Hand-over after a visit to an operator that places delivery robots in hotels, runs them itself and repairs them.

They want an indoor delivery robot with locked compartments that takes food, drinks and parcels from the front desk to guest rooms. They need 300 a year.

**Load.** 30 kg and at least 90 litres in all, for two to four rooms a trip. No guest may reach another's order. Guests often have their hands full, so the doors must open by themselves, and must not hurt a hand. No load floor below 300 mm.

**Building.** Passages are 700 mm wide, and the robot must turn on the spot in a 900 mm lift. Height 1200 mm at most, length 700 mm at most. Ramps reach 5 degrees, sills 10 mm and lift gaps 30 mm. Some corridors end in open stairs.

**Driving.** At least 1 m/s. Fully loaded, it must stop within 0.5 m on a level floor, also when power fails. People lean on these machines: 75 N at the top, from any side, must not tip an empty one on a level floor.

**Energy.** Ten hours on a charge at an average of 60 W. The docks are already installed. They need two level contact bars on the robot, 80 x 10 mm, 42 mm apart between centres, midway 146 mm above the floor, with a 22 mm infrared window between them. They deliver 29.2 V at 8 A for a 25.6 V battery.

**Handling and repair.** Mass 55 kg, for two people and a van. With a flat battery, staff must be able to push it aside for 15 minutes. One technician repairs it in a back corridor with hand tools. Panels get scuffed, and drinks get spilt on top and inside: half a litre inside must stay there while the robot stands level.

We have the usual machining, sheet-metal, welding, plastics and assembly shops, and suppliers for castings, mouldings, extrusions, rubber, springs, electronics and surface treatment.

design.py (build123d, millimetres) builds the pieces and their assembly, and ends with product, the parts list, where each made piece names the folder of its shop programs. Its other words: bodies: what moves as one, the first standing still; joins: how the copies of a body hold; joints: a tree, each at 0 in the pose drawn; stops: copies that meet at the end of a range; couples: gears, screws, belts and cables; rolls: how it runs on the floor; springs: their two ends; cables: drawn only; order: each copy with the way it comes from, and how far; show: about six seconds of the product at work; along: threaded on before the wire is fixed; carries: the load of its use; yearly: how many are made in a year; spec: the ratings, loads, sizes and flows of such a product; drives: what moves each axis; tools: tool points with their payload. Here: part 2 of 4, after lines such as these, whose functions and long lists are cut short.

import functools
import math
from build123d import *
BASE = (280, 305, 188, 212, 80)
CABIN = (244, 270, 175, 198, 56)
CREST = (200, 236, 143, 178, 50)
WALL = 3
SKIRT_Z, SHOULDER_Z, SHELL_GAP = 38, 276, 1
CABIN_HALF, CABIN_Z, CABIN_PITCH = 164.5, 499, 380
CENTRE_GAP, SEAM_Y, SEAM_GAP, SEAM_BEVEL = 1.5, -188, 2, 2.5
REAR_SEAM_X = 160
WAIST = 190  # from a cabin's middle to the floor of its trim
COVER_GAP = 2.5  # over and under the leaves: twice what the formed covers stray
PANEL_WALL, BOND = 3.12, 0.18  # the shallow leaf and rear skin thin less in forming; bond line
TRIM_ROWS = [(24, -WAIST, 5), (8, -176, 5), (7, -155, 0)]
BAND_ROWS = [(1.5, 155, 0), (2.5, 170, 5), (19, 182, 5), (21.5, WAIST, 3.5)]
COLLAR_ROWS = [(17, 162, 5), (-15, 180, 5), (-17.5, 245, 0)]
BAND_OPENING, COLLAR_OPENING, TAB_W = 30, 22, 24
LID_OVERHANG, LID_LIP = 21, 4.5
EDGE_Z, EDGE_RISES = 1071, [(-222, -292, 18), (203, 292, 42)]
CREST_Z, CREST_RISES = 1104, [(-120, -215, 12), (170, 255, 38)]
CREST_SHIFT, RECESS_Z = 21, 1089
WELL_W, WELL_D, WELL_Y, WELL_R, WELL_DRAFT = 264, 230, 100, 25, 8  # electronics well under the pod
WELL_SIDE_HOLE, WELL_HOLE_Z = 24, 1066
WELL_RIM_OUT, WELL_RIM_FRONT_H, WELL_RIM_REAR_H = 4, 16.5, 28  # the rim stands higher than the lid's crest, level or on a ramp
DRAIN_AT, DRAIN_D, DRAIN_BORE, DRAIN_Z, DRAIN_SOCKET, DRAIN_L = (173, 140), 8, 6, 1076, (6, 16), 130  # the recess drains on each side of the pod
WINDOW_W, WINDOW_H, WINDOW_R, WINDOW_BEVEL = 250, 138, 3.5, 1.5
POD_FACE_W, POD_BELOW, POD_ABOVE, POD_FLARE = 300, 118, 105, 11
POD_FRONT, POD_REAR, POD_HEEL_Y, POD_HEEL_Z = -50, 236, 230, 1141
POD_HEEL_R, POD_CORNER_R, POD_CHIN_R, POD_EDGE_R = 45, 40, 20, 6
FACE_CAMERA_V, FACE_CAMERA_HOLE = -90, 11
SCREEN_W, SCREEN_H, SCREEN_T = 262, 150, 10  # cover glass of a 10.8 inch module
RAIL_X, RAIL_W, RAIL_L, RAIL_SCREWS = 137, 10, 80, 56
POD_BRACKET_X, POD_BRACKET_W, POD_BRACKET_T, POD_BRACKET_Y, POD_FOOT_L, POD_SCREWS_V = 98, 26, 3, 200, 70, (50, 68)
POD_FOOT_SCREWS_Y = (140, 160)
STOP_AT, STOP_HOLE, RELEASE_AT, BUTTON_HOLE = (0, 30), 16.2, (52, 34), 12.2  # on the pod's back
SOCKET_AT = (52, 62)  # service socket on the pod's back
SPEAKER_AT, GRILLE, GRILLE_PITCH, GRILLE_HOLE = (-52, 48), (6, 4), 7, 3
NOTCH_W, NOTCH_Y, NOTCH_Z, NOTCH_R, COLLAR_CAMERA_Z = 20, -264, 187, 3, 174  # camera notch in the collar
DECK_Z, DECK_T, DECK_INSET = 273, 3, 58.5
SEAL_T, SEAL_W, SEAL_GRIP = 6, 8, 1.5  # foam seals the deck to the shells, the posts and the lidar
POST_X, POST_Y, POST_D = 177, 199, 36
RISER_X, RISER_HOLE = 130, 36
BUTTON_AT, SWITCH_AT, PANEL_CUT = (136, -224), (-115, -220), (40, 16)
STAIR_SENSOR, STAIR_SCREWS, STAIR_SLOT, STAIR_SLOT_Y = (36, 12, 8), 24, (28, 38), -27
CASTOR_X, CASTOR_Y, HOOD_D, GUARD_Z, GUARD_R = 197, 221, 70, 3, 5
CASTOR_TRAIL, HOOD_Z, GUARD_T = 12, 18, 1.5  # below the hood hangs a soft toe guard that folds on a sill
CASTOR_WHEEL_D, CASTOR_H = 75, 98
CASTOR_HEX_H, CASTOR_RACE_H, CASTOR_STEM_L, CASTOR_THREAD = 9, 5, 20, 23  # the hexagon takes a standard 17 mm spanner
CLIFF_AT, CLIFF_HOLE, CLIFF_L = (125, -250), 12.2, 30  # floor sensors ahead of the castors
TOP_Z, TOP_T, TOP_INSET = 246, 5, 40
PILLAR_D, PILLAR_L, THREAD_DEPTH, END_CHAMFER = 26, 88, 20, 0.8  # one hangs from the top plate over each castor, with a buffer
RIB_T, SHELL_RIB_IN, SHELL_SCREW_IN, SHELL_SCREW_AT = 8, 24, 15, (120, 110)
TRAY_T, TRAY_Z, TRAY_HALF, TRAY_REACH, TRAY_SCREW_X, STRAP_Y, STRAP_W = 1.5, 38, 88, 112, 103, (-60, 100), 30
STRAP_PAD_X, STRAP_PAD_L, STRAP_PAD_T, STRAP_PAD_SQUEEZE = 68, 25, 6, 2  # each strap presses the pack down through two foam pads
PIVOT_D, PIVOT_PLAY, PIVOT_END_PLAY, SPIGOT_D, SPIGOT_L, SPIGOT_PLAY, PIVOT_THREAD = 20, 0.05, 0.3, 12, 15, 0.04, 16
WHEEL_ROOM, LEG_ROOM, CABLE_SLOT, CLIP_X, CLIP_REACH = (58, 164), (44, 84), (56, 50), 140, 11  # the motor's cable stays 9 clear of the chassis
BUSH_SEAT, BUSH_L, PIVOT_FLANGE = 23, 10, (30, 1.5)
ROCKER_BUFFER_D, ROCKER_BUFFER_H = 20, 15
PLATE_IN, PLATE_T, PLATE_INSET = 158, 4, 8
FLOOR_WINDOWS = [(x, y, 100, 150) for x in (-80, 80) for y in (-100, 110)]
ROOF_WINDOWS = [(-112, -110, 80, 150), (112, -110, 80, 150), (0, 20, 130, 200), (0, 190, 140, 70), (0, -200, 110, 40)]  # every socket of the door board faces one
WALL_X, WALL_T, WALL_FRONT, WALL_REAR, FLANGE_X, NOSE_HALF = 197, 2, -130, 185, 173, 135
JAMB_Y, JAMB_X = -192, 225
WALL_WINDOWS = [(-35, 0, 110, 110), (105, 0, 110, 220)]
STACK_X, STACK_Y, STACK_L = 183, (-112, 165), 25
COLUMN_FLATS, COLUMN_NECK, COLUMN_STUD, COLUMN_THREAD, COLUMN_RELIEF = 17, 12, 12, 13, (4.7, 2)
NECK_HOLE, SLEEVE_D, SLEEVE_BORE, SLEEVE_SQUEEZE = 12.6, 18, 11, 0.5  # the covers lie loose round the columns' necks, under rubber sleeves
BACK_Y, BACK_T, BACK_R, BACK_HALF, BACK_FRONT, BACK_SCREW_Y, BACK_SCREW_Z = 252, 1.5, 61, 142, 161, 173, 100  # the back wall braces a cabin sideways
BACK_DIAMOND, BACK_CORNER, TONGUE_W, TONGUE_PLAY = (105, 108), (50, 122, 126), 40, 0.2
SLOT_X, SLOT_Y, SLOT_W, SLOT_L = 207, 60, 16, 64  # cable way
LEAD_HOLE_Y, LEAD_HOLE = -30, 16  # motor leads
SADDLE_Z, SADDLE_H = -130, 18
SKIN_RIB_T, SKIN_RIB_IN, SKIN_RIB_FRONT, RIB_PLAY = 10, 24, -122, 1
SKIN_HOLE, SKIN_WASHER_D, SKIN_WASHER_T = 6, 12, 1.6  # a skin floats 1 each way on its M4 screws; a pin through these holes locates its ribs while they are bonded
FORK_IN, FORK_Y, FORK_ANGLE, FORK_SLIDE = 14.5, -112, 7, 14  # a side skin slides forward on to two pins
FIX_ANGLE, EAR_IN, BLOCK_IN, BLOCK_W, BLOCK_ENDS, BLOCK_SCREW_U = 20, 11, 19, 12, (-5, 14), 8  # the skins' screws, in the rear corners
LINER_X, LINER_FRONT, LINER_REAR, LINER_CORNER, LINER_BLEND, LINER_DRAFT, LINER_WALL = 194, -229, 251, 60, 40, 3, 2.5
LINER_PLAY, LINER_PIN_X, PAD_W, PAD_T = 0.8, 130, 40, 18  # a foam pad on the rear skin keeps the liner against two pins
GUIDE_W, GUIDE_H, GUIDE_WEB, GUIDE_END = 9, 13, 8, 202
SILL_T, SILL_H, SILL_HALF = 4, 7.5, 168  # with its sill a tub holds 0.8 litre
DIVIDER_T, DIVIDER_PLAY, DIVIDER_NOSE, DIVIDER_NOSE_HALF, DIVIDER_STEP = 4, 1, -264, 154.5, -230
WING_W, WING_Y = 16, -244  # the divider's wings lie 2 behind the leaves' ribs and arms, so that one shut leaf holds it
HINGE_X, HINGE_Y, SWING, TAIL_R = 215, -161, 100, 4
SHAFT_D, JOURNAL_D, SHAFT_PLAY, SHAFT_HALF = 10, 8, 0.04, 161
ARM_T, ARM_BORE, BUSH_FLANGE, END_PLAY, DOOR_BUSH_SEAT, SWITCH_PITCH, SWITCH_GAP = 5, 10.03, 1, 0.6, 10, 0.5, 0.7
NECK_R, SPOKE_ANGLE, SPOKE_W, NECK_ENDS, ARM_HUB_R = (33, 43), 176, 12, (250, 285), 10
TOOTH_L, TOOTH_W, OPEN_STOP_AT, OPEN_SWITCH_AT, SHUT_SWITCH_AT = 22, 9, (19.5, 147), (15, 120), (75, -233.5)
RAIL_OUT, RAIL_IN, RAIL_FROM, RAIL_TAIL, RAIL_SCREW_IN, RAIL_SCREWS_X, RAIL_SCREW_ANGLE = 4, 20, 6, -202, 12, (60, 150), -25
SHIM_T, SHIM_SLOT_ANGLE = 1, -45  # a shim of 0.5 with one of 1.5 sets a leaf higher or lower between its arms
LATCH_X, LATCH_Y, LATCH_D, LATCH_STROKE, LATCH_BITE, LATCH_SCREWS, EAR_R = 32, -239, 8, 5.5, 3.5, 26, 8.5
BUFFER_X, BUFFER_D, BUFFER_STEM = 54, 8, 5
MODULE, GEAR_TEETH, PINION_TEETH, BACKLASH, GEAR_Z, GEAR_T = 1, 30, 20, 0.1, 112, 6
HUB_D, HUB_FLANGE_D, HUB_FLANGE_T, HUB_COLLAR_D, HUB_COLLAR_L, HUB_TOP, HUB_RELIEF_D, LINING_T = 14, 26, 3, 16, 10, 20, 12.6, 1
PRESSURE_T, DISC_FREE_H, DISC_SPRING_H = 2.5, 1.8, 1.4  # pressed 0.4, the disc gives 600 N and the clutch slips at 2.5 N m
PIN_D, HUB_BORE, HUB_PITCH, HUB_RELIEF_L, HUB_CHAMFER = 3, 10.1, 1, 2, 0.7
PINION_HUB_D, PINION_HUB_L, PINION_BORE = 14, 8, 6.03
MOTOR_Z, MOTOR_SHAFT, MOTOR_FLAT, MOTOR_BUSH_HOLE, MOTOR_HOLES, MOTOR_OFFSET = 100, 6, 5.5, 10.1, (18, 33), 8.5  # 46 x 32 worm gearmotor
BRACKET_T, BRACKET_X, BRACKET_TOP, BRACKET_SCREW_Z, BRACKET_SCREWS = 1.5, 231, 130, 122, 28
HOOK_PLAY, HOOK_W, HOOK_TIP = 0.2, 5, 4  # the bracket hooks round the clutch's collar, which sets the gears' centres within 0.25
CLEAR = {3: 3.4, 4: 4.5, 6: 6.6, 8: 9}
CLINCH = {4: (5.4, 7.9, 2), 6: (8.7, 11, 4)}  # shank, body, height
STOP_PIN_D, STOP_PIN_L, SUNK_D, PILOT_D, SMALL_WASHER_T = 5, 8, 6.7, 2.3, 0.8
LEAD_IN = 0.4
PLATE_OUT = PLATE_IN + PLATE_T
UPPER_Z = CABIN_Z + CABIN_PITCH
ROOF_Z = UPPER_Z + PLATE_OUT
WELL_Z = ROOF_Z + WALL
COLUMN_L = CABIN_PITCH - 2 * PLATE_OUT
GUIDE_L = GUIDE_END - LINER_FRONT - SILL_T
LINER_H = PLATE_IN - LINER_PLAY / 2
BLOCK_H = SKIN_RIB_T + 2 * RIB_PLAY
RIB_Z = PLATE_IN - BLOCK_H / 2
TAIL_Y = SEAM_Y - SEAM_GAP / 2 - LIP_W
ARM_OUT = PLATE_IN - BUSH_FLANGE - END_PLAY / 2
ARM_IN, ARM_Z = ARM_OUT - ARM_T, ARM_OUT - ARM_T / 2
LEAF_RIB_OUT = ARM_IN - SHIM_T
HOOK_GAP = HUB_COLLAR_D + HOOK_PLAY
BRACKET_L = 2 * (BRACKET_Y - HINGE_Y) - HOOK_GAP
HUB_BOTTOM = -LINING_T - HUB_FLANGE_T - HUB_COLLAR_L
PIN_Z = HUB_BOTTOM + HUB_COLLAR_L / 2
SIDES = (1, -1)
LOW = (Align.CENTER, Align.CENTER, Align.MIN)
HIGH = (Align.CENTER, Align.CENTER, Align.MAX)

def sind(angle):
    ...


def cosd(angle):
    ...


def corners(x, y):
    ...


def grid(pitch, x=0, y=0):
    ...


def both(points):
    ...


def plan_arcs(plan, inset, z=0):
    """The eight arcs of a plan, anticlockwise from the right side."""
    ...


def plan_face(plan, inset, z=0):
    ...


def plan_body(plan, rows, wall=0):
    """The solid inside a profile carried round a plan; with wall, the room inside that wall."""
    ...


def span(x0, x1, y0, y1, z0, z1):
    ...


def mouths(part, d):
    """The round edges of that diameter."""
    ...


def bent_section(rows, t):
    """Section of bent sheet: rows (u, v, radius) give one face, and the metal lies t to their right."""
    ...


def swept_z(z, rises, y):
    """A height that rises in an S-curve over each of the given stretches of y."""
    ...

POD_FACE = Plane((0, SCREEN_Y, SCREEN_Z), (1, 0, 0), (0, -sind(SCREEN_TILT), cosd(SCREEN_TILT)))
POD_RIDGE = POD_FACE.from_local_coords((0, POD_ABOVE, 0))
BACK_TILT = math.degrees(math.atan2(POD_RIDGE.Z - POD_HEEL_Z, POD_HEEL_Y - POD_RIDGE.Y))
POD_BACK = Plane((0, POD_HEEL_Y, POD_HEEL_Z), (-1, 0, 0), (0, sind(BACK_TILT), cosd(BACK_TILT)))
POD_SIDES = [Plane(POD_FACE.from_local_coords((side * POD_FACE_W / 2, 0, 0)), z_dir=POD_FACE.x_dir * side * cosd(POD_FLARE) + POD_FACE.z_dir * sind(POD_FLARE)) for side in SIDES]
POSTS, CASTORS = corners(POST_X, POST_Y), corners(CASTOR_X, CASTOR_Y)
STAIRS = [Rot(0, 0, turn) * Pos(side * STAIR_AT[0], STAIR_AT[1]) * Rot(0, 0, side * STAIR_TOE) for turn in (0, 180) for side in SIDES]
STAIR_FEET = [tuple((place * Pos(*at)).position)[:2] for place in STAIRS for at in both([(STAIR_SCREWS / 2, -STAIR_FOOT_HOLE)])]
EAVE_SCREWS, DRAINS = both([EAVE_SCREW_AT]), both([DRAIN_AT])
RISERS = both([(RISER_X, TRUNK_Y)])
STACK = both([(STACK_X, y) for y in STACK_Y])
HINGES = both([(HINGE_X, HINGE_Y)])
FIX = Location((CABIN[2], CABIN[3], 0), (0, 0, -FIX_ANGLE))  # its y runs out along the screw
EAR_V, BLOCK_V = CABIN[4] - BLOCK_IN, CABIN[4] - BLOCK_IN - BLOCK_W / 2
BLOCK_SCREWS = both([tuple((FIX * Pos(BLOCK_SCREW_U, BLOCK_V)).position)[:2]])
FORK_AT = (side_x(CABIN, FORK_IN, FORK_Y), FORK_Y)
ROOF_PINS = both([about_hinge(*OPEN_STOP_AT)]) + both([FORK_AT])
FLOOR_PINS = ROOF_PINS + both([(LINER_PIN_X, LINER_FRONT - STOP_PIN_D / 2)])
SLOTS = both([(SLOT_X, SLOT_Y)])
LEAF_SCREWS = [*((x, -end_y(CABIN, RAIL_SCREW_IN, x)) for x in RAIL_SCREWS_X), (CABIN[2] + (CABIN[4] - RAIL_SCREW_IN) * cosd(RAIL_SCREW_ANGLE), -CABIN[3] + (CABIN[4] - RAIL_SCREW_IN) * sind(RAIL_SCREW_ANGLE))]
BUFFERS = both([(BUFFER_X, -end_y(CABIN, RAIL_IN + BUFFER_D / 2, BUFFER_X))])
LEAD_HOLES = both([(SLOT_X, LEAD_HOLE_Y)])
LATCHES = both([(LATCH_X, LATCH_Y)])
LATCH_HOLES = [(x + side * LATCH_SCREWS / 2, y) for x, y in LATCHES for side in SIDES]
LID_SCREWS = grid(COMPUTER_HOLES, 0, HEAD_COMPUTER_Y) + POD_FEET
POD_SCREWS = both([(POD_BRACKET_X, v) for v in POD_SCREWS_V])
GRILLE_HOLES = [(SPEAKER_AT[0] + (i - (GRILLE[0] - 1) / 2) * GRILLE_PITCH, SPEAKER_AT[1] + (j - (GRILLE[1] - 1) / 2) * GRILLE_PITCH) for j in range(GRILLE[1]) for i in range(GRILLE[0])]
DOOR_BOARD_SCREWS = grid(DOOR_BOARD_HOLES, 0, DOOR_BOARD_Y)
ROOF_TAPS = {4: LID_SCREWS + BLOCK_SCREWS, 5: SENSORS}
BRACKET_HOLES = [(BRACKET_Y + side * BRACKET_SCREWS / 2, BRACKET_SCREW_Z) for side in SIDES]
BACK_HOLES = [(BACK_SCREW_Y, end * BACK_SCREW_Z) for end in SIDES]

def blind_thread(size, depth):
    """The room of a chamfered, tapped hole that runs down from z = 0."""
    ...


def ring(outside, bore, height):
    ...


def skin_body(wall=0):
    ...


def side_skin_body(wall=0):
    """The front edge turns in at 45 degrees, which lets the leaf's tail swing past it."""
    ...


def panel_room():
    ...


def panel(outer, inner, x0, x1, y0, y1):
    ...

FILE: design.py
def screw_way(v0, v1, z=0):
    """The hole for a skin screw, from v0 to v1 out from the rear corner's centre."""
    return Solid.make_cylinder(SKIN_HOLE / 2, v1 - v0, Plane((FIX * Pos(0, v0, z)).position, z_dir=Plane(FIX).y_dir))


def make_side_skin():
    with BuildPart() as skin:
        add(panel(side_skin_body(), side_skin_body(WALL), REAR_SEAM_X + SHELL_GAP / 2, BASE[0], SEAM_Y + SEAM_GAP / 2, BASE[1]))
        add([screw_way(EAR_V, CABIN[4] + 1, end * RIB_Z) for end in SIDES], mode=Mode.SUBTRACT)
    return skin.part


def make_rear_skin():
    return panel(skin_body(), panel_room(), SHELL_GAP / 2 - REAR_SEAM_X, REAR_SEAM_X - SHELL_GAP / 2, 0, BASE[1])


def band(outer, inner, x0, x1, y0, y1):
    """The strip between two insets of the cabin's plan, within a box."""
    with BuildSketch() as strip:
        add(plan_face(CABIN, outer))
        add(plan_face(CABIN, inner), mode=Mode.SUBTRACT)
        with Locations((x0, y0)):
            Rectangle(x1 - x0, y1 - y0, align=Align.MIN, mode=Mode.INTERSECT)
    return strip.sketch


def corner_patch(u0, u1, v0, v1):
    return FIX * Face(Wire.make_polygon([(u0, v0), (u1, v0), (u1, v1), (u0, v1)]))


def make_leaf_rib():
    with BuildPart() as rib:
        with BuildSketch():
            add(band(PANEL_WALL + BOND, RAIL_IN, RAIL_FROM, BASE[0], -BASE[1], TAIL_Y - 1))
            with Locations(LEAF_SCREWS):
                Circle(CLEAR[4] / 2, mode=Mode.SUBTRACT)
        extrude(amount=RIB_T / 2, both=True)
    return rib.part


def make_leaf_stile():
    """Stands between the leaf's ribs and stiffens its free edge."""
    with BuildPart() as stile:
        with BuildSketch():
            add(band(PANEL_WALL + BOND, RAIL_IN, RAIL_FROM, RAIL_FROM + RIB_T, -BASE[1], TAIL_Y))
        extrude(amount=LEAF_RIB_OUT - RIB_T - BOND, both=True)
    return stile.part


def make_leaf_shim():
    """Slotted, so that it slides in between rib and arm with the screws only slackened."""
    with BuildPart() as shim:
        with BuildSketch():
            add(band(RAIL_OUT, RAIL_IN, RAIL_SCREWS_X[0] - RAIL_IN, BASE[0], -BASE[1], TAIL_Y - 1))
            with Locations([Location((*at, 0), (0, 0, SHIM_SLOT_ANGLE)) * Pos(RAIL_IN / 2, 0) for at in LEAF_SCREWS]):
                SlotCenterToCenter(RAIL_IN, CLEAR[4], mode=Mode.SUBTRACT)
        extrude(amount=SHIM_T / 2, both=True)
    return shim.part


def make_side_rib():
    """Forked in front for a pin; behind, it laps over the rear rib's ear."""
    rebate = plan_face(CABIN, EAR_IN) & corner_patch(-CABIN[4], BLOCK_ENDS[1] + 4, 0, CABIN[4])
    with BuildPart() as rib:
        with BuildSketch() as outline:
            add(band(WALL + BOND, SKIN_RIB_IN, REAR_SEAM_X + 4, BASE[0], SKIN_RIB_FRONT, BASE[1]))
            add(rebate, mode=Mode.SUBTRACT)
            with Locations(Location((*FORK_AT, 0), (0, 0, 90 - FORK_ANGLE)) * Pos(2 - FORK_SLIDE, 0)):
                SlotCenterToCenter(2 * FORK_SLIDE, STOP_PIN_D + 0.4, mode=Mode.SUBTRACT)
            chamfer([v for v in outline.vertices() if abs(v.Y - SKIN_RIB_FRONT) < 0.01 and abs(v.X - FORK_AT[0]) < STOP_PIN_D], 2)
        extrude(amount=SKIN_RIB_T / 2, both=True)
        add(screw_way(EAR_V, CABIN[4]), mode=Mode.SUBTRACT)
    return rib.part


def make_rear_rib():
    """Its ears lie behind the side ribs, on the blocks."""
    ear = band(EAR_IN, SKIN_RIB_IN, REAR_SEAM_X - 10, BASE[0], CABIN[3], BASE[1]) - corner_patch(BLOCK_SCREW_U, 2 * CABIN[4], -CABIN[4], CABIN[4]) - corner_patch(BLOCK_ENDS[0] - 1.5, CABIN[4], 0, EAR_V)
    with BuildPart() as rib:
        with BuildSketch():
            add(band(PANEL_WALL + BOND, SKIN_RIB_IN, 4 - REAR_SEAM_X, REAR_SEAM_X - 4, 0, BASE[1]))
            add(ear)
            mirror(about=Plane.YZ)
            with Locations((0, BACK_Y + BACK_T + 1.5)):  # passes the back wall's tongue
                RectangleRounded(TONGUE_W + 8, TONGUE_W, 3, align=(Align.CENTER, Align.MAX), mode=Mode.SUBTRACT)
        extrude(amount=SKIN_RIB_T / 2, both=True)
        add([turn * screw_way(BLOCK_V, CABIN[4]) for turn in (Location(), Rot(0, 180, 0))], mode=Mode.SUBTRACT)
    return rib.part


def make_skin_block():
    """Sawn from square bar along x; the skin screw comes in along y."""
    with BuildPart() as block:
        with BuildSketch(Plane.YZ.offset(BLOCK_ENDS[0])):
            Rectangle(BLOCK_W, BLOCK_H)
        extrude(amount=BLOCK_ENDS[1] - BLOCK_ENDS[0])
        Cylinder(2, 2 * BLOCK_W, rotation=(90, 0, 0), mode=Mode.SUBTRACT)  # M4
        with Locations((BLOCK_SCREW_U, 0)):
            Cylinder(CLEAR[4] / 2, 2 * BLOCK_H, mode=Mode.SUBTRACT)
    return block.part


def tray(rows, z0, z1):
    with BuildPart() as part:
        add(plan_body(CABIN, rows))
        add(plan_body(CABIN, rows, WALL), mode=Mode.SUBTRACT)
        add(span(-BASE[1], BASE[1], -BASE[1], BASE[1], z0, z1), mode=Mode.INTERSECT)
    return part.part


def trim_openings():
    with BuildSketch() as openings:
        with Locations(POSTS):
            Circle(POST_D / 2 + 1)
        with Locations(RISERS):
            Circle(RISER_HOLE / 2)
        with Locations([place * Pos(0, STAIR_SLOT_Y) for place in STAIRS]):
            RectangleRounded(*STAIR_SLOT, 5)
    return openings.sketch


def cable_slots():
    with BuildSketch() as slots:
        with Locations(SLOTS):
            SlotOverall(SLOT_L, SLOT_W, rotation=90)
    return slots.sketch


def tabbed_opening(inset):
    """The opening of a flange, less four tabs that the stacking screws hold."""
    with BuildSketch() as opening:
        add(plan_face(CABIN, inset))
        with Locations([(x + math.copysign(40 - TAB_W / 2, x), y) for x, y in STACK]):
            SlotOverall(80, TAB_W, mode=Mode.SUBTRACT)
        fillet([v for v in opening.vertices() if any(abs(abs(v.Y - y) - TAB_W / 2) < 0.01 for y in STACK_Y) and abs(v.X) > STACK_X + 10], 6)
    return opening.sketch


def flanged(part, z, opening, hole):
    with BuildPart() as cut:
        add(part)
        with BuildSketch(Plane.XY.offset(z)):
            add(opening)
            with Locations(STACK):
                Circle(hole / 2)
        extrude(amount=2 * WALL, both=True, mode=Mode.SUBTRACT)
    return cut.part


def make_trim():
    return flanged(tray(TRIM_ROWS, -2 * WAIST, -CABIN_HALF - COVER_GAP), -WAIST, trim_openings(), CLEAR[6])


def make_waist_trim():
    return flanged(tray(TRIM_ROWS, -2 * WAIST, -CABIN_HALF - COVER_GAP), -WAIST, cable_slots(), NECK_HOLE)


def make_light_band():
    return flanged(tray(BAND_ROWS, CABIN_HALF + COVER_GAP, 2 * WAIST), WAIST, tabbed_opening(BAND_OPENING), NECK_HOLE)


COLLAR_RISES = [(y0 - math.copysign(3, y0), y1 - math.copysign(3, y1), rise) for y0, y1, rise in EDGE_RISES]
COLLAR_TOP = EDGE_Z + 0.5 - UPPER_Z


def camera_notch(play=0):
    with BuildSketch() as notch:
        with Locations((0, NOTCH_Y - play)):
            RectangleRounded(NOTCH_W - 2 * play, 2 * NOTCH_W, NOTCH_R, align=(Align.CENTER, Align.MAX))
    return notch.sketch


def make_collar():
    with BuildPart() as collar:
        add(flanged(tray(COLLAR_ROWS, 0, COLLAR_ROWS[-1][1] - 5), PLATE_OUT, tabbed_opening(COLLAR_OPENING), CLEAR[6]))
        with BuildSketch(Plane.YZ):  # the rim follows the lid's edge
            with BuildLine():
                for y0, y1, rise in COLLAR_RISES:
                    Bezier((y0, COLLAR_TOP), ((2 * y0 + y1) / 3, COLLAR_TOP), ((y0 + 2 * y1) / 3, COLLAR_TOP + rise), (y1, COLLAR_TOP + rise))
                    Polyline((y1, COLLAR_TOP + rise), (y1, 2 * WAIST), (0, 2 * WAIST))
                Line((COLLAR_RISES[0][0], COLLAR_TOP), (COLLAR_RISES[1][0], COLLAR_TOP))
            make_face()
        extrude(amount=BASE[0], both=True, mode=Mode.SUBTRACT)
        with BuildSketch(Plane.XY.offset(NOTCH_Z)):
            add(camera_notch())
        extrude(amount=-WAIST, mode=Mode.SUBTRACT)
        with BuildSketch(Plane.XZ):  # the drain tubes leave through the rear
            with Locations([(x, DRAIN_Z - UPPER_Z) for x, _ in DRAINS]):
                Circle(CLEAR[DRAIN_D] / 2)
        extrude(amount=-BASE[1], mode=Mode.SUBTRACT)
    return collar.part


# Cabin frame
def cabin_plate(windows, holes):
    with BuildPart() as plate:
        with BuildSketch() as outline:
            add(plan_face(CABIN, PLATE_INSET))
            for x, y, w, d in windows:
                with Locations((x, y)):
                    RectangleRounded(w, d, 15, mode=Mode.SUBTRACT)
            add(cable_slots(), mode=Mode.SUBTRACT)
            with Locations((0, BACK_Y - TONGUE_PLAY)):  # notch for the back wall's tongue
                Rectangle(TONGUE_W + TONGUE_PLAY, TONGUE_W, align=(Align.CENTER, Align.MIN), mode=Mode.SUBTRACT)
            chamfer([v for v in outline.vertices() if abs(v.X) < TONGUE_W and v.Y > BACK_Y], 1)
            for d, points in ((CLEAR[6], STACK), (DOOR_BUSH_SEAT, HINGES), (BUFFER_STEM, BUFFERS), *holes):
                with Locations(points):
                    Circle(d / 2, mode=Mode.SUBTRACT)
        extrude(amount=PLATE_T)
    return plate.part


def make_floor_plate():
    return cabin_plate(FLOOR_WINDOWS, [(CLEAR[8], POSTS), (STOP_PIN_D, FLOOR_PINS), (4, BLOCK_SCREWS), (3, STAIR_FEET)])


def make_roof_plate():
    with BuildPart() as plate:
        add(cabin_plate(ROOF_WINDOWS, [(LATCH_D + 0.5, LATCHES), (LEAD_HOLE, LEAD_HOLES), (STOP_PIN_D, ROOF_PINS), *ROOF_TAPS.items()]))
        with Locations([Pos(x, y) * Rot(180, 0, 0) for x, y in LATCH_HOLES + DOOR_BOARD_SCREWS]):
            CounterSinkHole(CLEAR[3] / 2, SUNK_D / 2, counter_sink_angle=90)
    return plate.part


WALL_ROWS = [(FLANGE_X, -PLATE_IN + WALL_T, 0), (WALL_X - WALL_T, -PLATE_IN + WALL_T, WALL_T), (WALL_X - WALL_T, PLATE_IN - WALL_T, WALL_T), (FLANGE_X, PLATE_IN - WALL_T, 0)]
JAMB_ROWS = [(WALL_X - WALL_T, WALL_FRONT, 0), (WALL_X - WALL_T, JAMB_Y, 2 * WALL_T), (JAMB_X, JAMB_Y, 0)]


def make_right_wall():
    with BuildPart() as wall:
        with BuildSketch(Plane.XZ.offset(-WALL_REAR)):
            add(bent_section(WALL_ROWS, WALL_T))
        extrude(amount=WALL_REAR - WALL_FRONT)
        with BuildSketch():  # the nose ends in a jamb that hides the door drive
            add(bent_section(JAMB_ROWS[::-1], WALL_T))
        extrude(amount=NOSE_HALF, both=True)
        with BuildSketch(Plane.YZ.offset(WALL_X)):
            for y, z, w, h in WALL_WINDOWS:
                with Locations((y, z)):
                    RectangleRounded(w, h, 15)
            with Locations(BRACKET_HOLES + BACK_HOLES):
                Circle(CLINCH[4][0] / 2)
        extrude(amount=-WALL_T, mode=Mode.SUBTRACT)
        for z, d in ((-PLATE_IN, CLEAR[6]), (PLATE_IN, CLINCH[6][0])):
            with Locations([(STACK_X, y, z) for y in STACK_Y]):
                Cylinder(d / 2, 4 * WALL_T, mode=Mode.SUBTRACT)
    return wall.part


def make_left_wall():
    with BuildPart() as wall:
        add(make_right_wall().mirror(Plane.YZ))
    return wall.part


BACK_ROWS = [(WALL_X, BACK_FRONT, 0), (WALL_X, BACK_Y, BACK_R), (-WALL_X, BACK_Y, BACK_R), (-WALL_X, BACK_FRONT, 0)]
TONGUE_HALF = PLATE_OUT - 0.5


def back_windows():
    """They leave four diagonals, from the tongues to the sides."""
    (u, v), (near, side, top) = BACK_DIAMOND, BACK_CORNER
    with BuildSketch() as windows:
        Polygon((u, 0), (0, v), (-u, 0), (0, -v), align=None)
        for i, j in corners(1, 1):
            Polygon(*[(i * near, j * top), (i * side, j * near), (i * side, j * top)][::i * j], align=None)
        fillet(windows.vertices(), 6)
    return windows.sketch


def make_back_wall():
    """It wraps round the liner and screws to the side walls; its tongues sit in the floor and roof plates."""
    with BuildPart() as wall:
        with BuildSketch():
            add(bent_section(BACK_ROWS, BACK_T))
        extrude(amount=BACK_HALF, both=True)
        with BuildSketch(Plane.XZ.offset(-BACK_Y)):
            Rectangle(TONGUE_W, 2 * TONGUE_HALF)
        extrude(amount=-BACK_T)
        with BuildSketch(Plane.XZ.offset(-BACK_Y)):
            add(back_windows())
        extrude(amount=-BACK_T, mode=Mode.SUBTRACT)
        with BuildSketch(Plane.YZ):
            with Locations(BACK_HOLES):
                Circle(CLEAR[4] / 2)
        extrude(amount=BASE[0], both=True, mode=Mode.SUBTRACT)
    return wall.part


def make_waist_column():
    """Joins the two cabins metal to metal. It stands on z = 0, and its M6 stud clamps the lower roof."""
    relief_d, relief_l = COLUMN_RELIEF
    with BuildPart() as column:
        with BuildSketch():
            RegularPolygon(COLUMN_FLATS / 2, 6, major_radius=False)
        extrude(amount=STACK_L)
        for d, z0, z1 in ((COLUMN_NECK, STACK_L, COLUMN_L), (relief_d, -relief_l, 0), (6, -COLUMN_STUD, -relief_l)):
            with Locations((0, 0, z0)):
                Cylinder(d / 2, z1 - z0, align=LOW)
        chamfer(column.edges().group_by(Axis.Z)[-1], LEAD_IN)
        chamfer(column.edges().group_by(Axis.Z)[0], END_CHAMFER)
        with Locations((0, 0, COLUMN_L)):
            add(blind_thread(6, COLUMN_THREAD), mode=Mode.SUBTRACT)
    return column.part


def liner_body(wall=0, over=0):
    """A tub that hangs from the cabin's middle plane; its front end is trimmed off."""
    flare = over * sind(LINER_DRAFT) / cosd(LINER_DRAFT) - wall / cosd(LINER_DRAFT)
    front = LINER_FRONT - LINER_CORNER - 5
    with BuildPart() as body:
        with BuildSketch(Plane.XY.offset(over)):
            with Locations((0, (front + LINER_REAR) / 2)):
                RectangleRounded(2 * (LINER_X + flare), LINER_REAR - front + 2 * flare, LINER_CORNER + flare)
        extrude(amount=wall - LINER_H - over, taper=LINER_DRAFT)
        fillet(body.edges().group_by(Axis.Z)[0], LINER_BLEND - wall)
    return body.part


def make_liner_half():
    with BuildPart() as liner:
        add(liner_body())
        add(liner_body(LINER_WALL), mode=Mode.SUBTRACT)
        add(span(-BASE[0], BASE[0], LINER_FRONT, BASE[1], -WAIST, -BOND / 2), mode=Mode.INTERSECT)
    return liner.part


def make_liner_sill():
    """Lies flat: x across the tub, y up from its floor."""
    depth = LINER_H - LINER_WALL
    top = LINER_X - LINER_WALL / cosd(LINER_DRAFT)
    floor = top - depth * sind(LINER_DRAFT) / cosd(LINER_DRAFT)
    with BuildPart() as sill:
        with BuildSketch() as section:
            Polygon((-floor, 0), (floor, 0), (top, depth), (-top, depth), align=None)
            fillet(section.vertices().group_by(Axis.Y)[0], LINER_BLEND - LINER_WALL)
            Rectangle(2 * SILL_HALF, 2 * SILL_H, mode=Mode.INTERSECT)
        extrude(amount=SILL_T)
    return sill.part


GUIDE_SECTION = [(side * x, z) for side in SIDES for x, z in [(GUIDE_W / 2, 0), (GUIDE_W / 2, GUIDE_H), ((DIVIDER_T + DIVIDER_PLAY) / 2, GUIDE_H), ((DIVIDER_T + DIVIDER_PLAY) / 2, GUIDE_WEB)][::side]]


def make_divider_guide():
    with BuildPart() as guide:
        with BuildSketch():
            Polygon(*GUIDE_SECTION, align=None)
        extrude(amount=GUIDE_L)
    return guide.part

def make_divider():
    """Lies flat: x from the doors to the rear, y up."""
    half = LINER_H - LINER_WALL - GUIDE_WEB
    rear = LINER_REAR - LINER_WALL / cosd(LINER_DRAFT) - 0.1
    lean = half * sind(LINER_DRAFT) / cosd(LINER_DRAFT)
    with BuildPart() as divider:
        with BuildSketch() as outline:
            Polygon((DIVIDER_STEP, -half), (rear - lean, -half), (rear, 0), (rear - lean, half - DIVIDER_PLAY), (DIVIDER_STEP, half - DIVIDER_PLAY), (DIVIDER_STEP, DIVIDER_NOSE_HALF), (DIVIDER_NOSE, DIVIDER_NOSE_HALF), (DIVIDER_NOSE, -DIVIDER_NOSE_HALF), (DIVIDER_STEP, -DIVIDER_NOSE_HALF), align=None)
            fillet([v for v in outline.vertices() if v.X > 0 and abs(v.Y) > 1], LINER_BLEND)
            fillet([v for v in outline.vertices() if v.X < 0], 1)
        extrude(amount=DIVIDER_T / 2, both=True)
    return divider.part


def make_divider_wing():
    """Lies flat: x out from the divider, y up."""
    with BuildPart() as wing:
        with BuildSketch():
            RectangleRounded(WING_W, 2 * DIVIDER_NOSE_HALF, 2)
        extrude(amount=RIB_T / 2, both=True)
    return wing.part


# Door hinge and drive
def make_door_arm():
    """A goose neck that carries the leaf round the side skin's edge, and runs on as the leaf's rail."""
    with BuildPart() as arm:
        with BuildSketch():
            add(plan_face(CABIN, RAIL_OUT))
            add(plan_face(CABIN, RAIL_IN), mode=Mode.SUBTRACT)
            with Locations((RAIL_FROM, RAIL_TAIL)):
                Rectangle(BASE[0], BASE[1], align=(Align.MIN, Align.MAX), mode=Mode.INTERSECT)
            with Locations([(x, LATCH_Y - EAR_R) for x in (LATCH_X, SHUT_SWITCH_AT[0])]):  # ears for the bolt and the switch
                SlotOverall(4 * EAR_R, 2 * EAR_R, rotation=90)
            with BuildLine():
                inner = CenterArc((HINGE_X, HINGE_Y), NECK_R[0], SPOKE_ANGLE, NECK_ENDS[0] - SPOKE_ANGLE)
                outer = CenterArc((HINGE_X, HINGE_Y), NECK_R[1], SPOKE_ANGLE, NECK_ENDS[1] - SPOKE_ANGLE)
                for end in (0, 1):
                    Line(inner @ end, outer @ end)
            make_face()
            with Locations((HINGE_X, HINGE_Y)):
                Circle(ARM_HUB_R)
                Rectangle(NECK_R[1] - 1, SPOKE_W, rotation=SPOKE_ANGLE, align=(Align.MIN, Align.CENTER))
            with Locations(Location((HINGE_X, HINGE_Y, 0), (0, 0, OPEN_STOP_AT[1] - SWING)) * Pos(0, -STOP_PIN_D / 2)):  # tooth for the open stop and its switch
                RectangleRounded(TOOTH_L, TOOTH_W, 1.5, align=(Align.MIN, Align.MAX))
            add(plan_face(CABIN, RAIL_OUT), mode=Mode.INTERSECT)
            for d, points in ((ARM_BORE, HINGES[:1]), (4, LEAF_SCREWS), (LATCH_D + 1, LATCHES[:1])):
                with Locations(points):
                    Circle(d / 2, mode=Mode.SUBTRACT)
        extrude(amount=ARM_T / 2, both=True)
        with Locations((HINGE_X, HINGE_Y)):  # a spring pin holds the arm on the shaft without lash
            Cylinder(PIN_D / 2, 3 * ARM_HUB_R, rotation=(90, 0, 0), mode=Mode.SUBTRACT)
    return arm.part


def make_door_shaft():
    with BuildPart() as shaft:
        Cylinder(SHAFT_D / 2, 2 * ARM_OUT)
        Cylinder((JOURNAL_D - SHAFT_PLAY) / 2, 2 * SHAFT_HALF)
        chamfer([e for e in shaft.edges() if abs(e.center().Z) > SHAFT_HALF - 0.01], LEAD_IN)
        with Locations([(0, 0, end * ARM_Z) for end in SIDES]):
            Cylinder(PIN_D / 2, 2 * SHAFT_D, rotation=(90, 0, 0), mode=Mode.SUBTRACT)
        with Locations((0, 0, GEAR_Z + PIN_Z)):
            Cylinder(PIN_D / 2, 2 * SHAFT_D, rotation=(0, 90, 0), mode=Mode.SUBTRACT)
    return shaft.part


def make_clutch_hub():
    """z = 0 is the gear's lower face; the thread is M14 x 1."""
    with BuildPart() as hub:
        for d, z0, z1 in ((HUB_COLLAR_D, HUB_BOTTOM, -LINING_T), (HUB_FLANGE_D, -LINING_T - HUB_FLANGE_T, -LINING_T), (HUB_D - SHAFT_PLAY, -LINING_T, GEAR_T), (HUB_RELIEF_D, GEAR_T, GEAR_T + HUB_RELIEF_L), (HUB_D, GEAR_T + HUB_RELIEF_L, HUB_TOP)):
            with Locations((0, 0, z0)):
                Cylinder(d / 2, z1 - z0, align=LOW)
        chamfer(hub.edges().group_by(Axis.Z)[-1], HUB_CHAMFER)
        Cylinder(HUB_BORE / 2, 4 * HUB_TOP, mode=Mode.SUBTRACT)
        chamfer(mouths(hub, HUB_BORE), LEAD_IN)
        with Locations((0, 0, PIN_Z)):
            Cylinder(PIN_D / 2, 2 * HUB_COLLAR_D, rotation=(0, 90, 0), mode=Mode.SUBTRACT)
    return hub.part


def spur_outline(teeth):
    """Involute teeth of 20 degrees, the first on +x."""
    pitch = MODULE * teeth / 2
    base, root, tip = pitch * cosd(20), pitch - 1.25 * MODULE, pitch + MODULE
    involute = lambda r: math.tan(math.acos(base / r)) - math.acos(base / r)
    half = lambda r: (math.pi * MODULE / 2 - BACKLASH) / (2 * pitch) + involute(pitch) - involute(max(r, base))
    polar = lambda r, a: Vector(r * math.cos(a), r * math.sin(a))
    radii, edges = [base + (tip - base) * k / 4 for k in range(5)], []
    for k in range(teeth):
        a, step = 2 * math.pi * k / teeth, 2 * math.pi / teeth
        for side in SIDES:
            edges += [Edge.make_line(polar(root, a + side * half(base)), polar(base, a + side * half(base))), Edge.make_spline([polar(r, a + side * half(r)) for r in radii])]
        edges.append(Edge.make_three_point_arc(polar(tip, a - half(tip)), polar(tip, a), polar(tip, a + half(tip))))
        edges.append(Edge.make_three_point_arc(polar(root, a + half(base)), polar(root, a + step / 2), polar(root, a + step - half(base))))
    return Face(Wire.combine(edges)[0])


def make_door_gear():
    with BuildPart() as gear:
        with BuildSketch():
            add(spur_outline(GEAR_TEETH))
            Circle(HUB_D / 2, mode=Mode.SUBTRACT)
        extrude(amount=GEAR_T)
        chamfer(mouths(gear, HUB_D), LEAD_IN)
    return gear.part


def make_door_pinion():
    with BuildPart() as pinion:
        with BuildSketch():
            add(spur_outline(PINION_TEETH))
        extrude(amount=GEAR_T)
        Cylinder(PINION_HUB_D / 2, PINION_HUB_L, align=HIGH)
        Cylinder(PINION_BORE / 2, 4 * GEAR_T, mode=Mode.SUBTRACT)
        chamfer(mouths(pinion, PINION_BORE), LEAD_IN)
        with Locations(Plane.YZ * Pos(0, -PINION_HUB_L / 2)):
            Cylinder(2, PINION_HUB_D, align=LOW, mode=Mode.SUBTRACT)  # M4 set screw
    return pinion.part


BRACKET_ROWS = [(WALL_X - HINGE_X + BRACKET_T, BRACKET_TOP - MOTOR_Z, 0), (WALL_X - HINGE_X + BRACKET_T, BRACKET_T, BRACKET_T), (BRACKET_X - HINGE_X, BRACKET_T, 0)]


def bracket_hooks():
    """Each is open towards the wall, with the door shaft's axis in its middle."""
    with BuildSketch() as hooks:
        with Locations((-HOOK_TIP, 0)):
            RectangleRounded(HOOK_TIP + HOOK_GAP / 2 + HOOK_W, BRACKET_L + 2 * (HOOK_GAP + HOOK_W), 2, align=(Align.MIN, Align.CENTER))
        with Locations([(HOOK_GAP / 2, end * (BRACKET_L + HOOK_GAP) / 2) for end in SIDES]):
            RectangleRounded(2 * HOOK_GAP, HOOK_GAP, 3, align=(Align.MAX, Align.CENTER), mode=Mode.SUBTRACT)
    return hooks.sketch


def make_motor_bracket():
    """About the middle of the gearbox's face. It has a hook and a pilot hole at each end, for either side of the robot."""
    with BuildPart() as bracket:
        with BuildSketch(Plane.XZ):
            add(bent_section(BRACKET_ROWS, BRACKET_T))
        extrude(amount=BRACKET_L / 2, both=True)
        with BuildSketch():
            add(bracket_hooks())
        extrude(amount=BRACKET_T)
        with BuildSketch():
            with Locations([(0, end * MOTOR_OFFSET) for end in SIDES]):
                Circle(MOTOR_BUSH_HOLE / 2)
            with Locations(grid(MOTOR_HOLES)):
                Circle(CLEAR[3] / 2)
        extrude(amount=BRACKET_T, mode=Mode.SUBTRACT)
        with BuildSketch(Plane.YZ.offset(WALL_X - HINGE_X)):
            with Locations(both([(BRACKET_SCREWS / 2, BRACKET_SCREW_Z - MOTOR_Z)])):
                Circle(CLEAR[4] / 2)
        extrude(amount=BRACKET_T, mode=Mode.SUBTRACT)
    return bracket.part


# Lid and pod, at their true height
LID_STATIONS = (8, 6, 5, 6) * 2
LID_FOOT = ROOF_Z - 8


def stations(plan, inset):
    return [arc @ (k / count) for arc, count in zip(plan_arcs(plan, inset), LID_STATIONS) for k in range(count)]


def bezier(a, b, c, shares):
    return [Vector(a) * (1 - s) ** 2 + Vector(b) * 2 * s * (1 - s) + Vector(c) * s * s for s in shares]


def lid_section(edge, crest):
    """Points across the lid: the skirt that is trimmed off, a convex slope up to the crest, and the wall of the recess."""
    way, reach = (crest - edge).normalized(), (crest - edge).length
    low, high = swept_z(EDGE_Z, EDGE_RISES, edge.Y) + LID_LIP, swept_z(CREST_Z, CREST_RISES, crest.Y)
    blend = 7 + (high - RECESS_Z) / 4
    knee, brow, toe = Vector(10, low + 0.45 * (high - low)), Vector(reach + 2, high + blend / 4), Vector(reach + 13, RECESS_Z)
    rise, down = (brow - knee).normalized(), (toe - brow).normalized()
    slope = bezier((-4, low - 4), knee, brow - rise * blend, (-0.17, 0, 0.15, 0.3, 0.45, 0.6, 0.8))
    crown = bezier(brow - rise * blend, brow, brow + down * blend, (0, 0.2, 0.36, 0.5, 0.64, 0.8, 1))
    cove = bezier(toe - down * 5, toe, toe + Vector(5, 0), (0, 0.25, 0.5, 0.75, 1))
    return [edge + way * p.X + Vector(0, 0, p.Y) for p in (Vector(-13, LID_FOOT), *slope, *crown, *cove)]


@functools.cache
def lid_body(wall=0):
    edge = stations(CABIN, -LID_OVERHANG)
    sections = [lid_section(e, c + Vector(0, CREST_SHIFT)) for e, c in zip(edge, stations(CREST, 0))]
    moved = []
    for before, points, after in zip(sections[-1:] + sections[:-1], sections, sections[1:] + sections[:1]):
        row = []
        for k, point in enumerate(points):
            along = (after[k] - point).normalized() + (point - before[k]).normalized()
            a = along.cross(point - points[k - 1]).normalized() if k else Vector(0, 0, -1)
            b = along.cross(points[k + 1] - point).normalized() if k + 1 < len(points) else Vector(0, 0, 1)
            row.append(point - (a + b) * (wall * min(1, 0.8 + 0.04 * k) / (1 + a.dot(b))))  # the sheet thins towards the lip
        moved.append(row)
    lengths = [0.0]
    for a, b in zip(edge, edge[1:] + edge[:1]):
        lengths.append(lengths[-1] + (b - a).length)
    rings = [Wire([Edge.make_spline(list(points), periodic=True, parameters=lengths)]) for points in zip(*moved)]
    bands = [rings[a:b + 1] for a, b in ((0, 1), (1, 8), (8, 14), (14, 15), (15, 19))]
    faces = [face for band in bands for face in Shell.make_loft(band, ruled=wall > 0).faces()] + [Face(rings[0]), Face(rings[-1])]
    return Solid(Shell(faces)).fix()


def well_body(wall=0):
    """The room of the well, or with wall the well seen from below."""
    over = 5
    flare = wall / cosd(WELL_DRAFT) + over * sind(WELL_DRAFT) / cosd(WELL_DRAFT)
    with BuildPart() as well:
        with BuildSketch(Plane.XY.offset(RECESS_Z + over)):
            with Locations((0, WELL_Y)):
                RectangleRounded(WELL_W + 2 * flare, WELL_D + 2 * flare, WELL_R + flare)
        extrude(amount=WELL_Z - wall - RECESS_Z - over, taper=WELL_DRAFT)
        fillet(well.edges().group_by(Axis.Z)[0], 4 + wall)
    return well.part


def make_lid():
    with BuildPart() as room:
        add(lid_body(WALL))
        add(well_body(WALL), mode=Mode.SUBTRACT)
    with BuildPart() as lid:
        add(lid_body())
        add(room.part, mode=Mode.SUBTRACT)
        add(well_body(), mode=Mode.SUBTRACT)
        with BuildSketch(Plane.XY.offset(ROOF_Z - 1)):
            add(plan_face(CABIN, -LID_OVERHANG))
        extrude(amount=WAIST, mode=Mode.INTERSECT)
        with Locations([(x, y, ROOF_Z) for x, y in LID_SCREWS]):
            Cylinder(CLEAR[4] / 2, 4 * WALL, mode=Mode.SUBTRACT)
        with Locations([(x, SLOT_Y, WELL_HOLE_Z) for x in (-WELL_W / 2, WELL_W / 2)]):
            Cylinder(WELL_SIDE_HOLE / 2, 24, rotation=(0, 90, 0), mode=Mode.SUBTRACT)
        with Locations([(x, y, RECESS_Z) for x, y in DRAINS]):
            Cylinder(DRAIN_D / 2, 4 * WALL, mode=Mode.SUBTRACT)
    return lid.part


RIM_X, RIM_Y, RIM_R = WELL_W / 2 + WELL_RIM_OUT, WELL_D / 2 + WELL_RIM_OUT, WELL_R + WELL_RIM_OUT


def make_well_rim():
    """A strip, bent hot and welded to a ring. Its sides rise towards the rear, as the pod above them does."""
    with BuildPart() as rim:
        with BuildSketch():
            RectangleRounded(2 * (RIM_X + WALL), 2 * (RIM_Y + WALL), RIM_R + WALL)
            RectangleRounded(2 * RIM_X, 2 * RIM_Y, RIM_R, mode=Mode.SUBTRACT)
        extrude(amount=WELL_RIM_REAR_H)
        with BuildSketch(Plane.YZ):
            Polygon((-WELL_D, WELL_RIM_FRONT_H), (RIM_R - RIM_Y, WELL_RIM_FRONT_H), (RIM_Y - RIM_R, WELL_RIM_REAR_H), (-WELL_D, WELL_RIM_REAR_H), align=None)
        extrude(amount=WELL_W, both=True, mode=Mode.SUBTRACT)
    return rim.part


def pod_body(wall=0, below=0):
    """A wedge with flared sides; below carries it on under its foot."""
    chin = POD_FACE.from_local_coords((0, -POD_BELOW, 0))
    front = Plane(chin, (1, 0, 0), (0, RECESS_Z - chin.Z, chin.Y - POD_FRONT))
    heel = Plane(POD_BACK.origin, (1, 0, 0), (0, POD_HEEL_Z - RECESS_Z, POD_REAR - POD_HEEL_Y))
    with BuildPart() as body:
        add(span(-BASE[0], BASE[0], -BASE[1], BASE[1], RECESS_Z - 40, RECESS_Z + WAIST))
        for plane in (POD_FACE, POD_BACK, heel, *POD_SIDES):
            split(bisect_by=plane.offset(-wall), keep=Keep.BOTTOM)
        fillet(body.edges().sort_by_distance(heel.origin)[0], POD_HEEL_R - wall)
        fillet([e for e in body.edges() if e.center().Y > POD_RIDGE.Y and abs(e.center().X) > 1], POD_CORNER_R - wall)
        split(bisect_by=front.offset(-wall), keep=Keep.BOTTOM)
        fillet([e for e in body.faces().sort_by(Axis.Y)[0].edges() if abs(e.center().X) > 1], POD_CHIN_R - wall)
        split(bisect_by=Plane.XY.offset(RECESS_Z - below))
        face = body.faces().filter_by(lambda f: f.normal_at().dot(POD_FACE.z_dir) > 0.999)[0]
        fillet(face.edges(), POD_EDGE_R - wall)
    return body.part


def make_pod():
    with BuildPart() as pod:
        add(pod_body(below=-BOND))
        add(pod_body(WALL, 1), mode=Mode.SUBTRACT)
        with BuildSketch(POD_FACE):
            RectangleRounded(WINDOW_W, WINDOW_H, WINDOW_R)
            with Locations((0, FACE_CAMERA_V)):
                Circle(FACE_CAMERA_HOLE / 2)
        extrude(amount=WALL + 1, both=True, mode=Mode.SUBTRACT)
        face = pod.faces().filter_by(lambda f: f.normal_at().dot(POD_FACE.z_dir) > 0.999)[0]
        chamfer(face.inner_wires().sort_by(SortBy.LENGTH)[-1].edges(), WINDOW_BEVEL)
        with BuildSketch(POD_BACK):
            for d, points in ((STOP_HOLE, [STOP_AT]), (BUTTON_HOLE, [RELEASE_AT]), (CLEAR[4], POD_SCREWS), (GRILLE_HOLE, GRILLE_HOLES)):
                with Locations(points):
                    Circle(d / 2)
            with Locations(SOCKET_AT):
                RectangleRounded(*PANEL_CUT, 2)
        extrude(amount=WALL + 1, both=True, mode=Mode.SUBTRACT)
    return pod.part


def make_screen_rail():
    with BuildPart() as rail:
        with BuildSketch():
            RectangleRounded(RAIL_W, RAIL_L, 2)
            with Locations((0, RAIL_SCREWS / 2), (0, -RAIL_SCREWS / 2)):
                Circle(PILOT_D / 2, mode=Mode.SUBTRACT)
        extrude(amount=SCREEN_T)
    return rail.part


def make_screen_bracket():
    with BuildPart() as bracket:
        with BuildSketch():
            RectangleRounded(2 * RAIL_X + RAIL_W, RAIL_L, 4)
            with Locations(both([(RAIL_X / 2, 0)])):
                RectangleRounded(RAIL_X - 30, RAIL_L - 30, 8, mode=Mode.SUBTRACT)
            with Locations(corners(RAIL_X, RAIL_SCREWS / 2)):
                Circle(CLEAR[3] / 2, mode=Mode.SUBTRACT)
        extrude(amount=WALL_T)
    return bracket.part


def pod_bracket_rows():
    inside = POD_BACK.offset(-WALL)
    knee = inside.from_local_coords((0, (inside.origin.Y - POD_BRACKET_Y) / cosd(BACK_TILT), 0))
    tip = inside.from_local_coords((0, POD_SCREWS_V[1] + 8, 0))
    return [(tip.Y, tip.Z, 0), (knee.Y, knee.Z, 2 * POD_BRACKET_T), (POD_BRACKET_Y, WELL_Z, 2 * POD_BRACKET_T), (POD_BRACKET_Y - POD_FOOT_L, WELL_Z, 0)]


def make_pod_bracket():
    with BuildPart() as bracket:
        with BuildSketch(Plane.YZ):
            add(bent_section(pod_bracket_rows(), POD_BRACKET_T))
        extrude(amount=POD_BRACKET_W / 2, both=True)
        with Locations([(0, y, WELL_Z) for y in POD_FOOT_SCREWS_Y]):
            Cylinder(CLEAR[4] / 2, 4 * POD_BRACKET_T, mode=Mode.SUBTRACT)
        with Locations([POD_BACK.offset(-WALL) * Pos(0, v) for v in POD_SCREWS_V]):
            Cylinder(CLINCH[4][0] / 2, 4 * POD_BRACKET_T, mode=Mode.SUBTRACT)
    return bracket.part


# Bought parts, drawn to their outside sizes
CAP_HEAD = {3: (5.5, 2.5), 4: (7, 3), 6: (10, 5), 8: (13, 6), 10: (16, 8)}  # ISO 4762: diameter, key
BUTTON_HEAD = {3: (5.7, 2), 4: (7.6, 2.5), 6: (10.5, 4), 8: (14, 5)}  # ISO 7380: diameter, key
BUSH_OVERSIZE = 0.08  # plastic bushes are sold oversize, to be pressed into H7 seats


def turned(*profile):
    """A round part from its half section (radius, z)."""
    with BuildPart() as part:
        with BuildSketch(Plane.XZ):
            with BuildLine():
                Polyline(*profile, close=True)
            make_face()
        revolve(axis=Axis.Z)
    return part.part


def socket_screw(d, length, head, key, depth):
    with BuildPart() as screw:
        add(turned((0, -length), (0.4 * d, -length), (d / 2, 0.1 * d - length), *head, (0, head[-1][1])))
        with BuildSketch(Plane.XY.offset(head[-1][1])):
            RegularPolygon(key / 2, 6, major_radius=False)
        extrude(amount=-depth, mode=Mode.SUBTRACT)
    return screw.part


def make_cap_screw(d, length):
    r, key = CAP_HEAD[d][0] / 2, CAP_HEAD[d][1]
    return socket_screw(d, length, [(d / 2, 0), (r, 0), (r, 0.9 * d), (0.9 * r, d)], key, 0.55 * d)


def make_button_screw(d, length):
    r, key = BUTTON_HEAD[d][0] / 2, BUTTON_HEAD[d][1]
    return socket_screw(d, length, [(d / 2, 0), (r, 0), (r, 0.1 * d), (0.8 * r, 0.35 * d), (0.65 * key, 0.55 * d)], key, 0.33 * d)


def make_sunk_screw():
    return socket_screw(3, 8, [(1.5, 1.5 - SUNK_D / 2), (SUNK_D / 2, 0)], 2, 1.3)


def make_set_screw():
    return socket_screw(4, 4, [(2, 0)], 2, 1.6)


def make_tapping_screw():
    with BuildPart() as screw:
        add(turned((0, -9.5), (0.3, -9.5), (1.45, -7.2), (1.45, 0), (2.75, 0), (2.75, 1.4), (1.8, 2.4), (0, 2.4)))
        with Locations((0, 0, 2.4)):
            for angle in (0, 90):
                Box(3, 0.7, 2.6, rotation=(0, 0, angle), mode=Mode.SUBTRACT)
    return screw.part


def make_clinch_nut(d):
    shank, body, height = CLINCH[d]
    return turned((d / 2, -0.9), (shank / 2, -0.9), (shank / 2, 0), (body / 2, 0), (body / 2, height), (d / 2, height))


def make_spring_pin(d, wall, length):
    with BuildPart() as pin:
        add(ring(d, d - 2 * wall, length))
        Box(0.4, d, length, align=(Align.CENTER, Align.MAX, Align.MIN), mode=Mode.SUBTRACT)
    return pin.part


def make_hexagon(d, flats, length, stud=0, depth=None):
    """A nut or standoff on z = 0, with its stud below."""
    with BuildPart() as part:
        with BuildSketch():
            RegularPolygon(flats / 2, 6, major_radius=False)
        extrude(amount=length)
        if stud:
            Cylinder(d / 2, stud, align=HIGH)
        with Locations((0, 0, length)):
            Cylinder(d / 2, depth or length, align=HIGH, mode=Mode.SUBTRACT)
    return part.part


def make_pivot_bush():
    r, outside, (flange_d, flange_t) = PIVOT_D / 2 + 0.02, (BUSH_SEAT + BUSH_OVERSIZE) / 2, PIVOT_FLANGE
    return turned((r, -BUSH_L), (outside - 0.5, -BUSH_L), (outside, 1 - BUSH_L), (outside, 0), (flange_d / 2, 0), (flange_d / 2, flange_t), (r, flange_t))


def make_rocker_buffer():
    return turned((0, -10), (3, -10), (3, 0), (ROCKER_BUFFER_D / 2, 0), (ROCKER_BUFFER_D / 2, ROCKER_BUFFER_H), (0, ROCKER_BUFFER_H))


def make_cliff_sensor():
    """It looks down from under the chassis, whose underside is z = 0."""
    return turned((0, -3), (4.5, -3), (4.5, -4), (8, -4), (8, 0), (6, 0), (6, CLIFF_L - 8), (5, CLIFF_L - 8), (5, CLIFF_L), (0, CLIFF_L))


def make_stair_sensor():
    """Its back is z = 0, and it looks along z."""
    with BuildPart() as sensor:
        Box(*STAIR_SENSOR, align=LOW)
        with GridLocations(STAIR_SCREWS, 0, 2, 1):
            Cylinder(1.5, 5, align=LOW, mode=Mode.SUBTRACT)
        with Locations([(side * 5, 0, STAIR_SENSOR[2]) for side in SIDES]):  # lenses
            Cylinder(3.5, 1, mode=Mode.SUBTRACT)
    return sensor.part


def make_deck_seal():
    """Stuck round the deck's edge, and drawn before the shells squeeze it."""
    with BuildPart() as seal:
        with BuildSketch():
            add(plan_face(BASE, DECK_INSET - SEAL_T))
            add(plan_face(BASE, DECK_INSET), mode=Mode.SUBTRACT)
        extrude(amount=DECK_T)
    return seal.part


def make_foam_ring(d):
    """Stuck under the deck, round something of that diameter."""
    return ring(d - 2 * SEAL_GRIP + 2 * SEAL_W, d - 2 * SEAL_GRIP, SEAL_T)


def make_drain_elbow():
    """Its spigot ends level with the recess's floor, z = 0, and its socket points to the rear."""
    drop, (seat, mouth) = RECESS_Z - DRAIN_Z, DRAIN_SOCKET
    with BuildPart() as elbow:
        Cylinder((DRAIN_D - BOND) / 2, WALL + BOND, align=HIGH)
        add(span(-seat, seat, -seat, mouth, -drop - seat, -WALL - BOND))
        Cylinder(DRAIN_BORE / 2, drop + DRAIN_BORE / 2, align=HIGH, mode=Mode.SUBTRACT)
        for d, start in ((DRAIN_BORE - 0.5, 0), (DRAIN_D, seat)):
            with Locations(Location((0, start, -drop), (-90, 0, 0))):
                Cylinder(d / 2, mouth, align=LOW, mode=Mode.SUBTRACT)
    return elbow.part


def make_door_bush():
    r, outside = JOURNAL_D / 2, (DOOR_BUSH_SEAT + BUSH_OVERSIZE) / 2
    return turned((r + 0.02, -3), (r + 0.7, -3), (outside, -2.4), (outside, 0), (7.5, 0), (7.5, BUSH_FLANGE), (r + 0.02, BUSH_FLANGE))


def make_disc_spring():
    return turned((14, 0), (14, 0.8), (7.1, DISC_FREE_H), (7.1, DISC_FREE_H - 0.8))


def make_door_buffer():
    return turned((0, -PLATE_T), (BUFFER_STEM / 2, -PLATE_T), (BUFFER_STEM / 2, 0), (BUFFER_D / 2, 0), (BUFFER_D / 2, 5), (3, 6), (0, 6))


def make_liner_pad():
    with BuildPart() as pad:
        with BuildSketch():
            add(band(PANEL_WALL + BOND, PANEL_WALL + BOND + PAD_T, -PAD_W / 2, PAD_W / 2, 0, BASE[1]))
        extrude(amount=PAD_W / 2, both=True)
    return pad.part


def make_strap_pad():
    """Stuck under a strap, and drawn as the strap squeezes it."""
    with BuildPart() as pad:
        Box(STRAP_PAD_L, STRAP_W, STRAP_PAD_T - STRAP_PAD_SQUEEZE, align=HIGH)
    return pad.part


def make_cable_bush(d):
    r = d / 2
    return turned((r - 1.5, -TOP_T), (r - 0.5, -TOP_T), (r, 0.5 - TOP_T), (r, 0), (r + 1.5, 0), (r + 1.5, 1), (r - 0.8, 1), (r - 1.5, 0.3))


def make_slot_edging():
    with BuildPart() as edging:
        for grow, amount in ((0, -PLATE_T), (3, 1)):
            with BuildSketch():
                SlotOverall(SLOT_L + grow, SLOT_W + grow, rotation=90)
                SlotOverall(SLOT_L - 3, SLOT_W - 3, rotation=90, mode=Mode.SUBTRACT)
            extrude(amount=amount)
    return edging.part


def make_cable_saddle():
    """Its foot is the plane x = 0."""
    with BuildPart() as saddle:
        with BuildSketch():
            with Locations((SADDLE_H / 2, 0)):
                RectangleRounded(SADDLE_H, SLOT_L, 3)
                RectangleRounded(SADDLE_H - 3, SLOT_L - 3, 1.5, mode=Mode.SUBTRACT)
        extrude(amount=5, both=True)
    return saddle.part


def make_cable_clip():
    """Hangs from z = 0, round a 7 mm cable along x."""
    with BuildPart() as clip:
        with BuildSketch(Plane.YZ):
            Rectangle(CLIP_REACH + 5, 2, align=(Align.MIN, Align.MAX))
            with Locations((0, -4.5)):
                Circle(4.5)
                Circle(3.5, mode=Mode.SUBTRACT)
        extrude(amount=5, both=True)
        with Locations((0, CLIP_REACH)):
            Cylinder(CLEAR[4] / 2, 6, mode=Mode.SUBTRACT)
    return clip.part


def make_ring_terminal():
    with BuildPart() as terminal:
        add(ring(6, 3.2, 0.8))
        add(span(2.5, 8, -1.5, 1.5, 0, 0.8))
        with Locations((12, 0, 2.2)):
            Cylinder(2.2, 10, rotation=(0, 90, 0))
    return terminal.part


def make_castor_stem():
    """Stem, spanner flats, ball race and king pin; the floor is at z = 0."""
    race = CASTOR_H - CASTOR_HEX_H - CASTOR_RACE_H
    with BuildPart() as stem:
        add(turned((0, race - 25), (5, race - 25), (5, race), (22, race), (22, race + CASTOR_RACE_H), (5, race + CASTOR_RACE_H), (5, CASTOR_H + CASTOR_STEM_L - 1), (4, CASTOR_H + CASTOR_STEM_L), (0, CASTOR_H + CASTOR_STEM_L)))
        with BuildSketch(Plane.XY.offset(CASTOR_H)):
            RegularPolygon(8.5, 6, major_radius=False)
        extrude(amount=-CASTOR_HEX_H)
    return stem.part


CASTOR_AXLE = Location((0, CASTOR_TRAIL, CASTOR_WHEEL_D / 2), (0, 90, 0))


def make_castor_hood():
    top = CASTOR_H - CASTOR_HEX_H - CASTOR_RACE_H - 0.1
    with BuildPart() as hood:
        add(turned((0, HOOD_Z), (HOOD_D / 2, HOOD_Z), (HOOD_D / 2, top), (5.05, top), (5.05, top - 25), (0, top - 25)))
        with Locations([CASTOR_AXLE * Pos(0, 0, side * 13) for side in SIDES]):
            Cylinder(CASTOR_WHEEL_D / 2 + 1.5, 13, mode=Mode.SUBTRACT)
        with Locations(CASTOR_AXLE):
            Cylinder(4.05, 14, mode=Mode.SUBTRACT)
    return hood.part


def make_castor_guard():
    with BuildPart() as guard:
        with BuildSketch(Plane.XZ):
            add(bent_section([(HOOD_D / 2, HOOD_Z, 0), (HOOD_D / 2, GUARD_Z, GUARD_R), (HOOD_D / 2 - GUARD_R - 1, GUARD_Z, 0)], GUARD_T))
        revolve(axis=Axis.Z)
        add(span(-19.5, 19.5, 0, HOOD_D, 0, HOOD_D), mode=Mode.SUBTRACT)  # open behind the wheels
    return guard.part


def make_castor_wheels():
    with BuildPart() as wheels:
        with Locations((0, 0, 13), (0, 0, -13)):
            Cylinder(CASTOR_WHEEL_D / 2, 12)
        fillet(wheels.edges().filter_by(GeomType.CIRCLE), 3)
        Cylinder(4, 14)
    return wheels.part
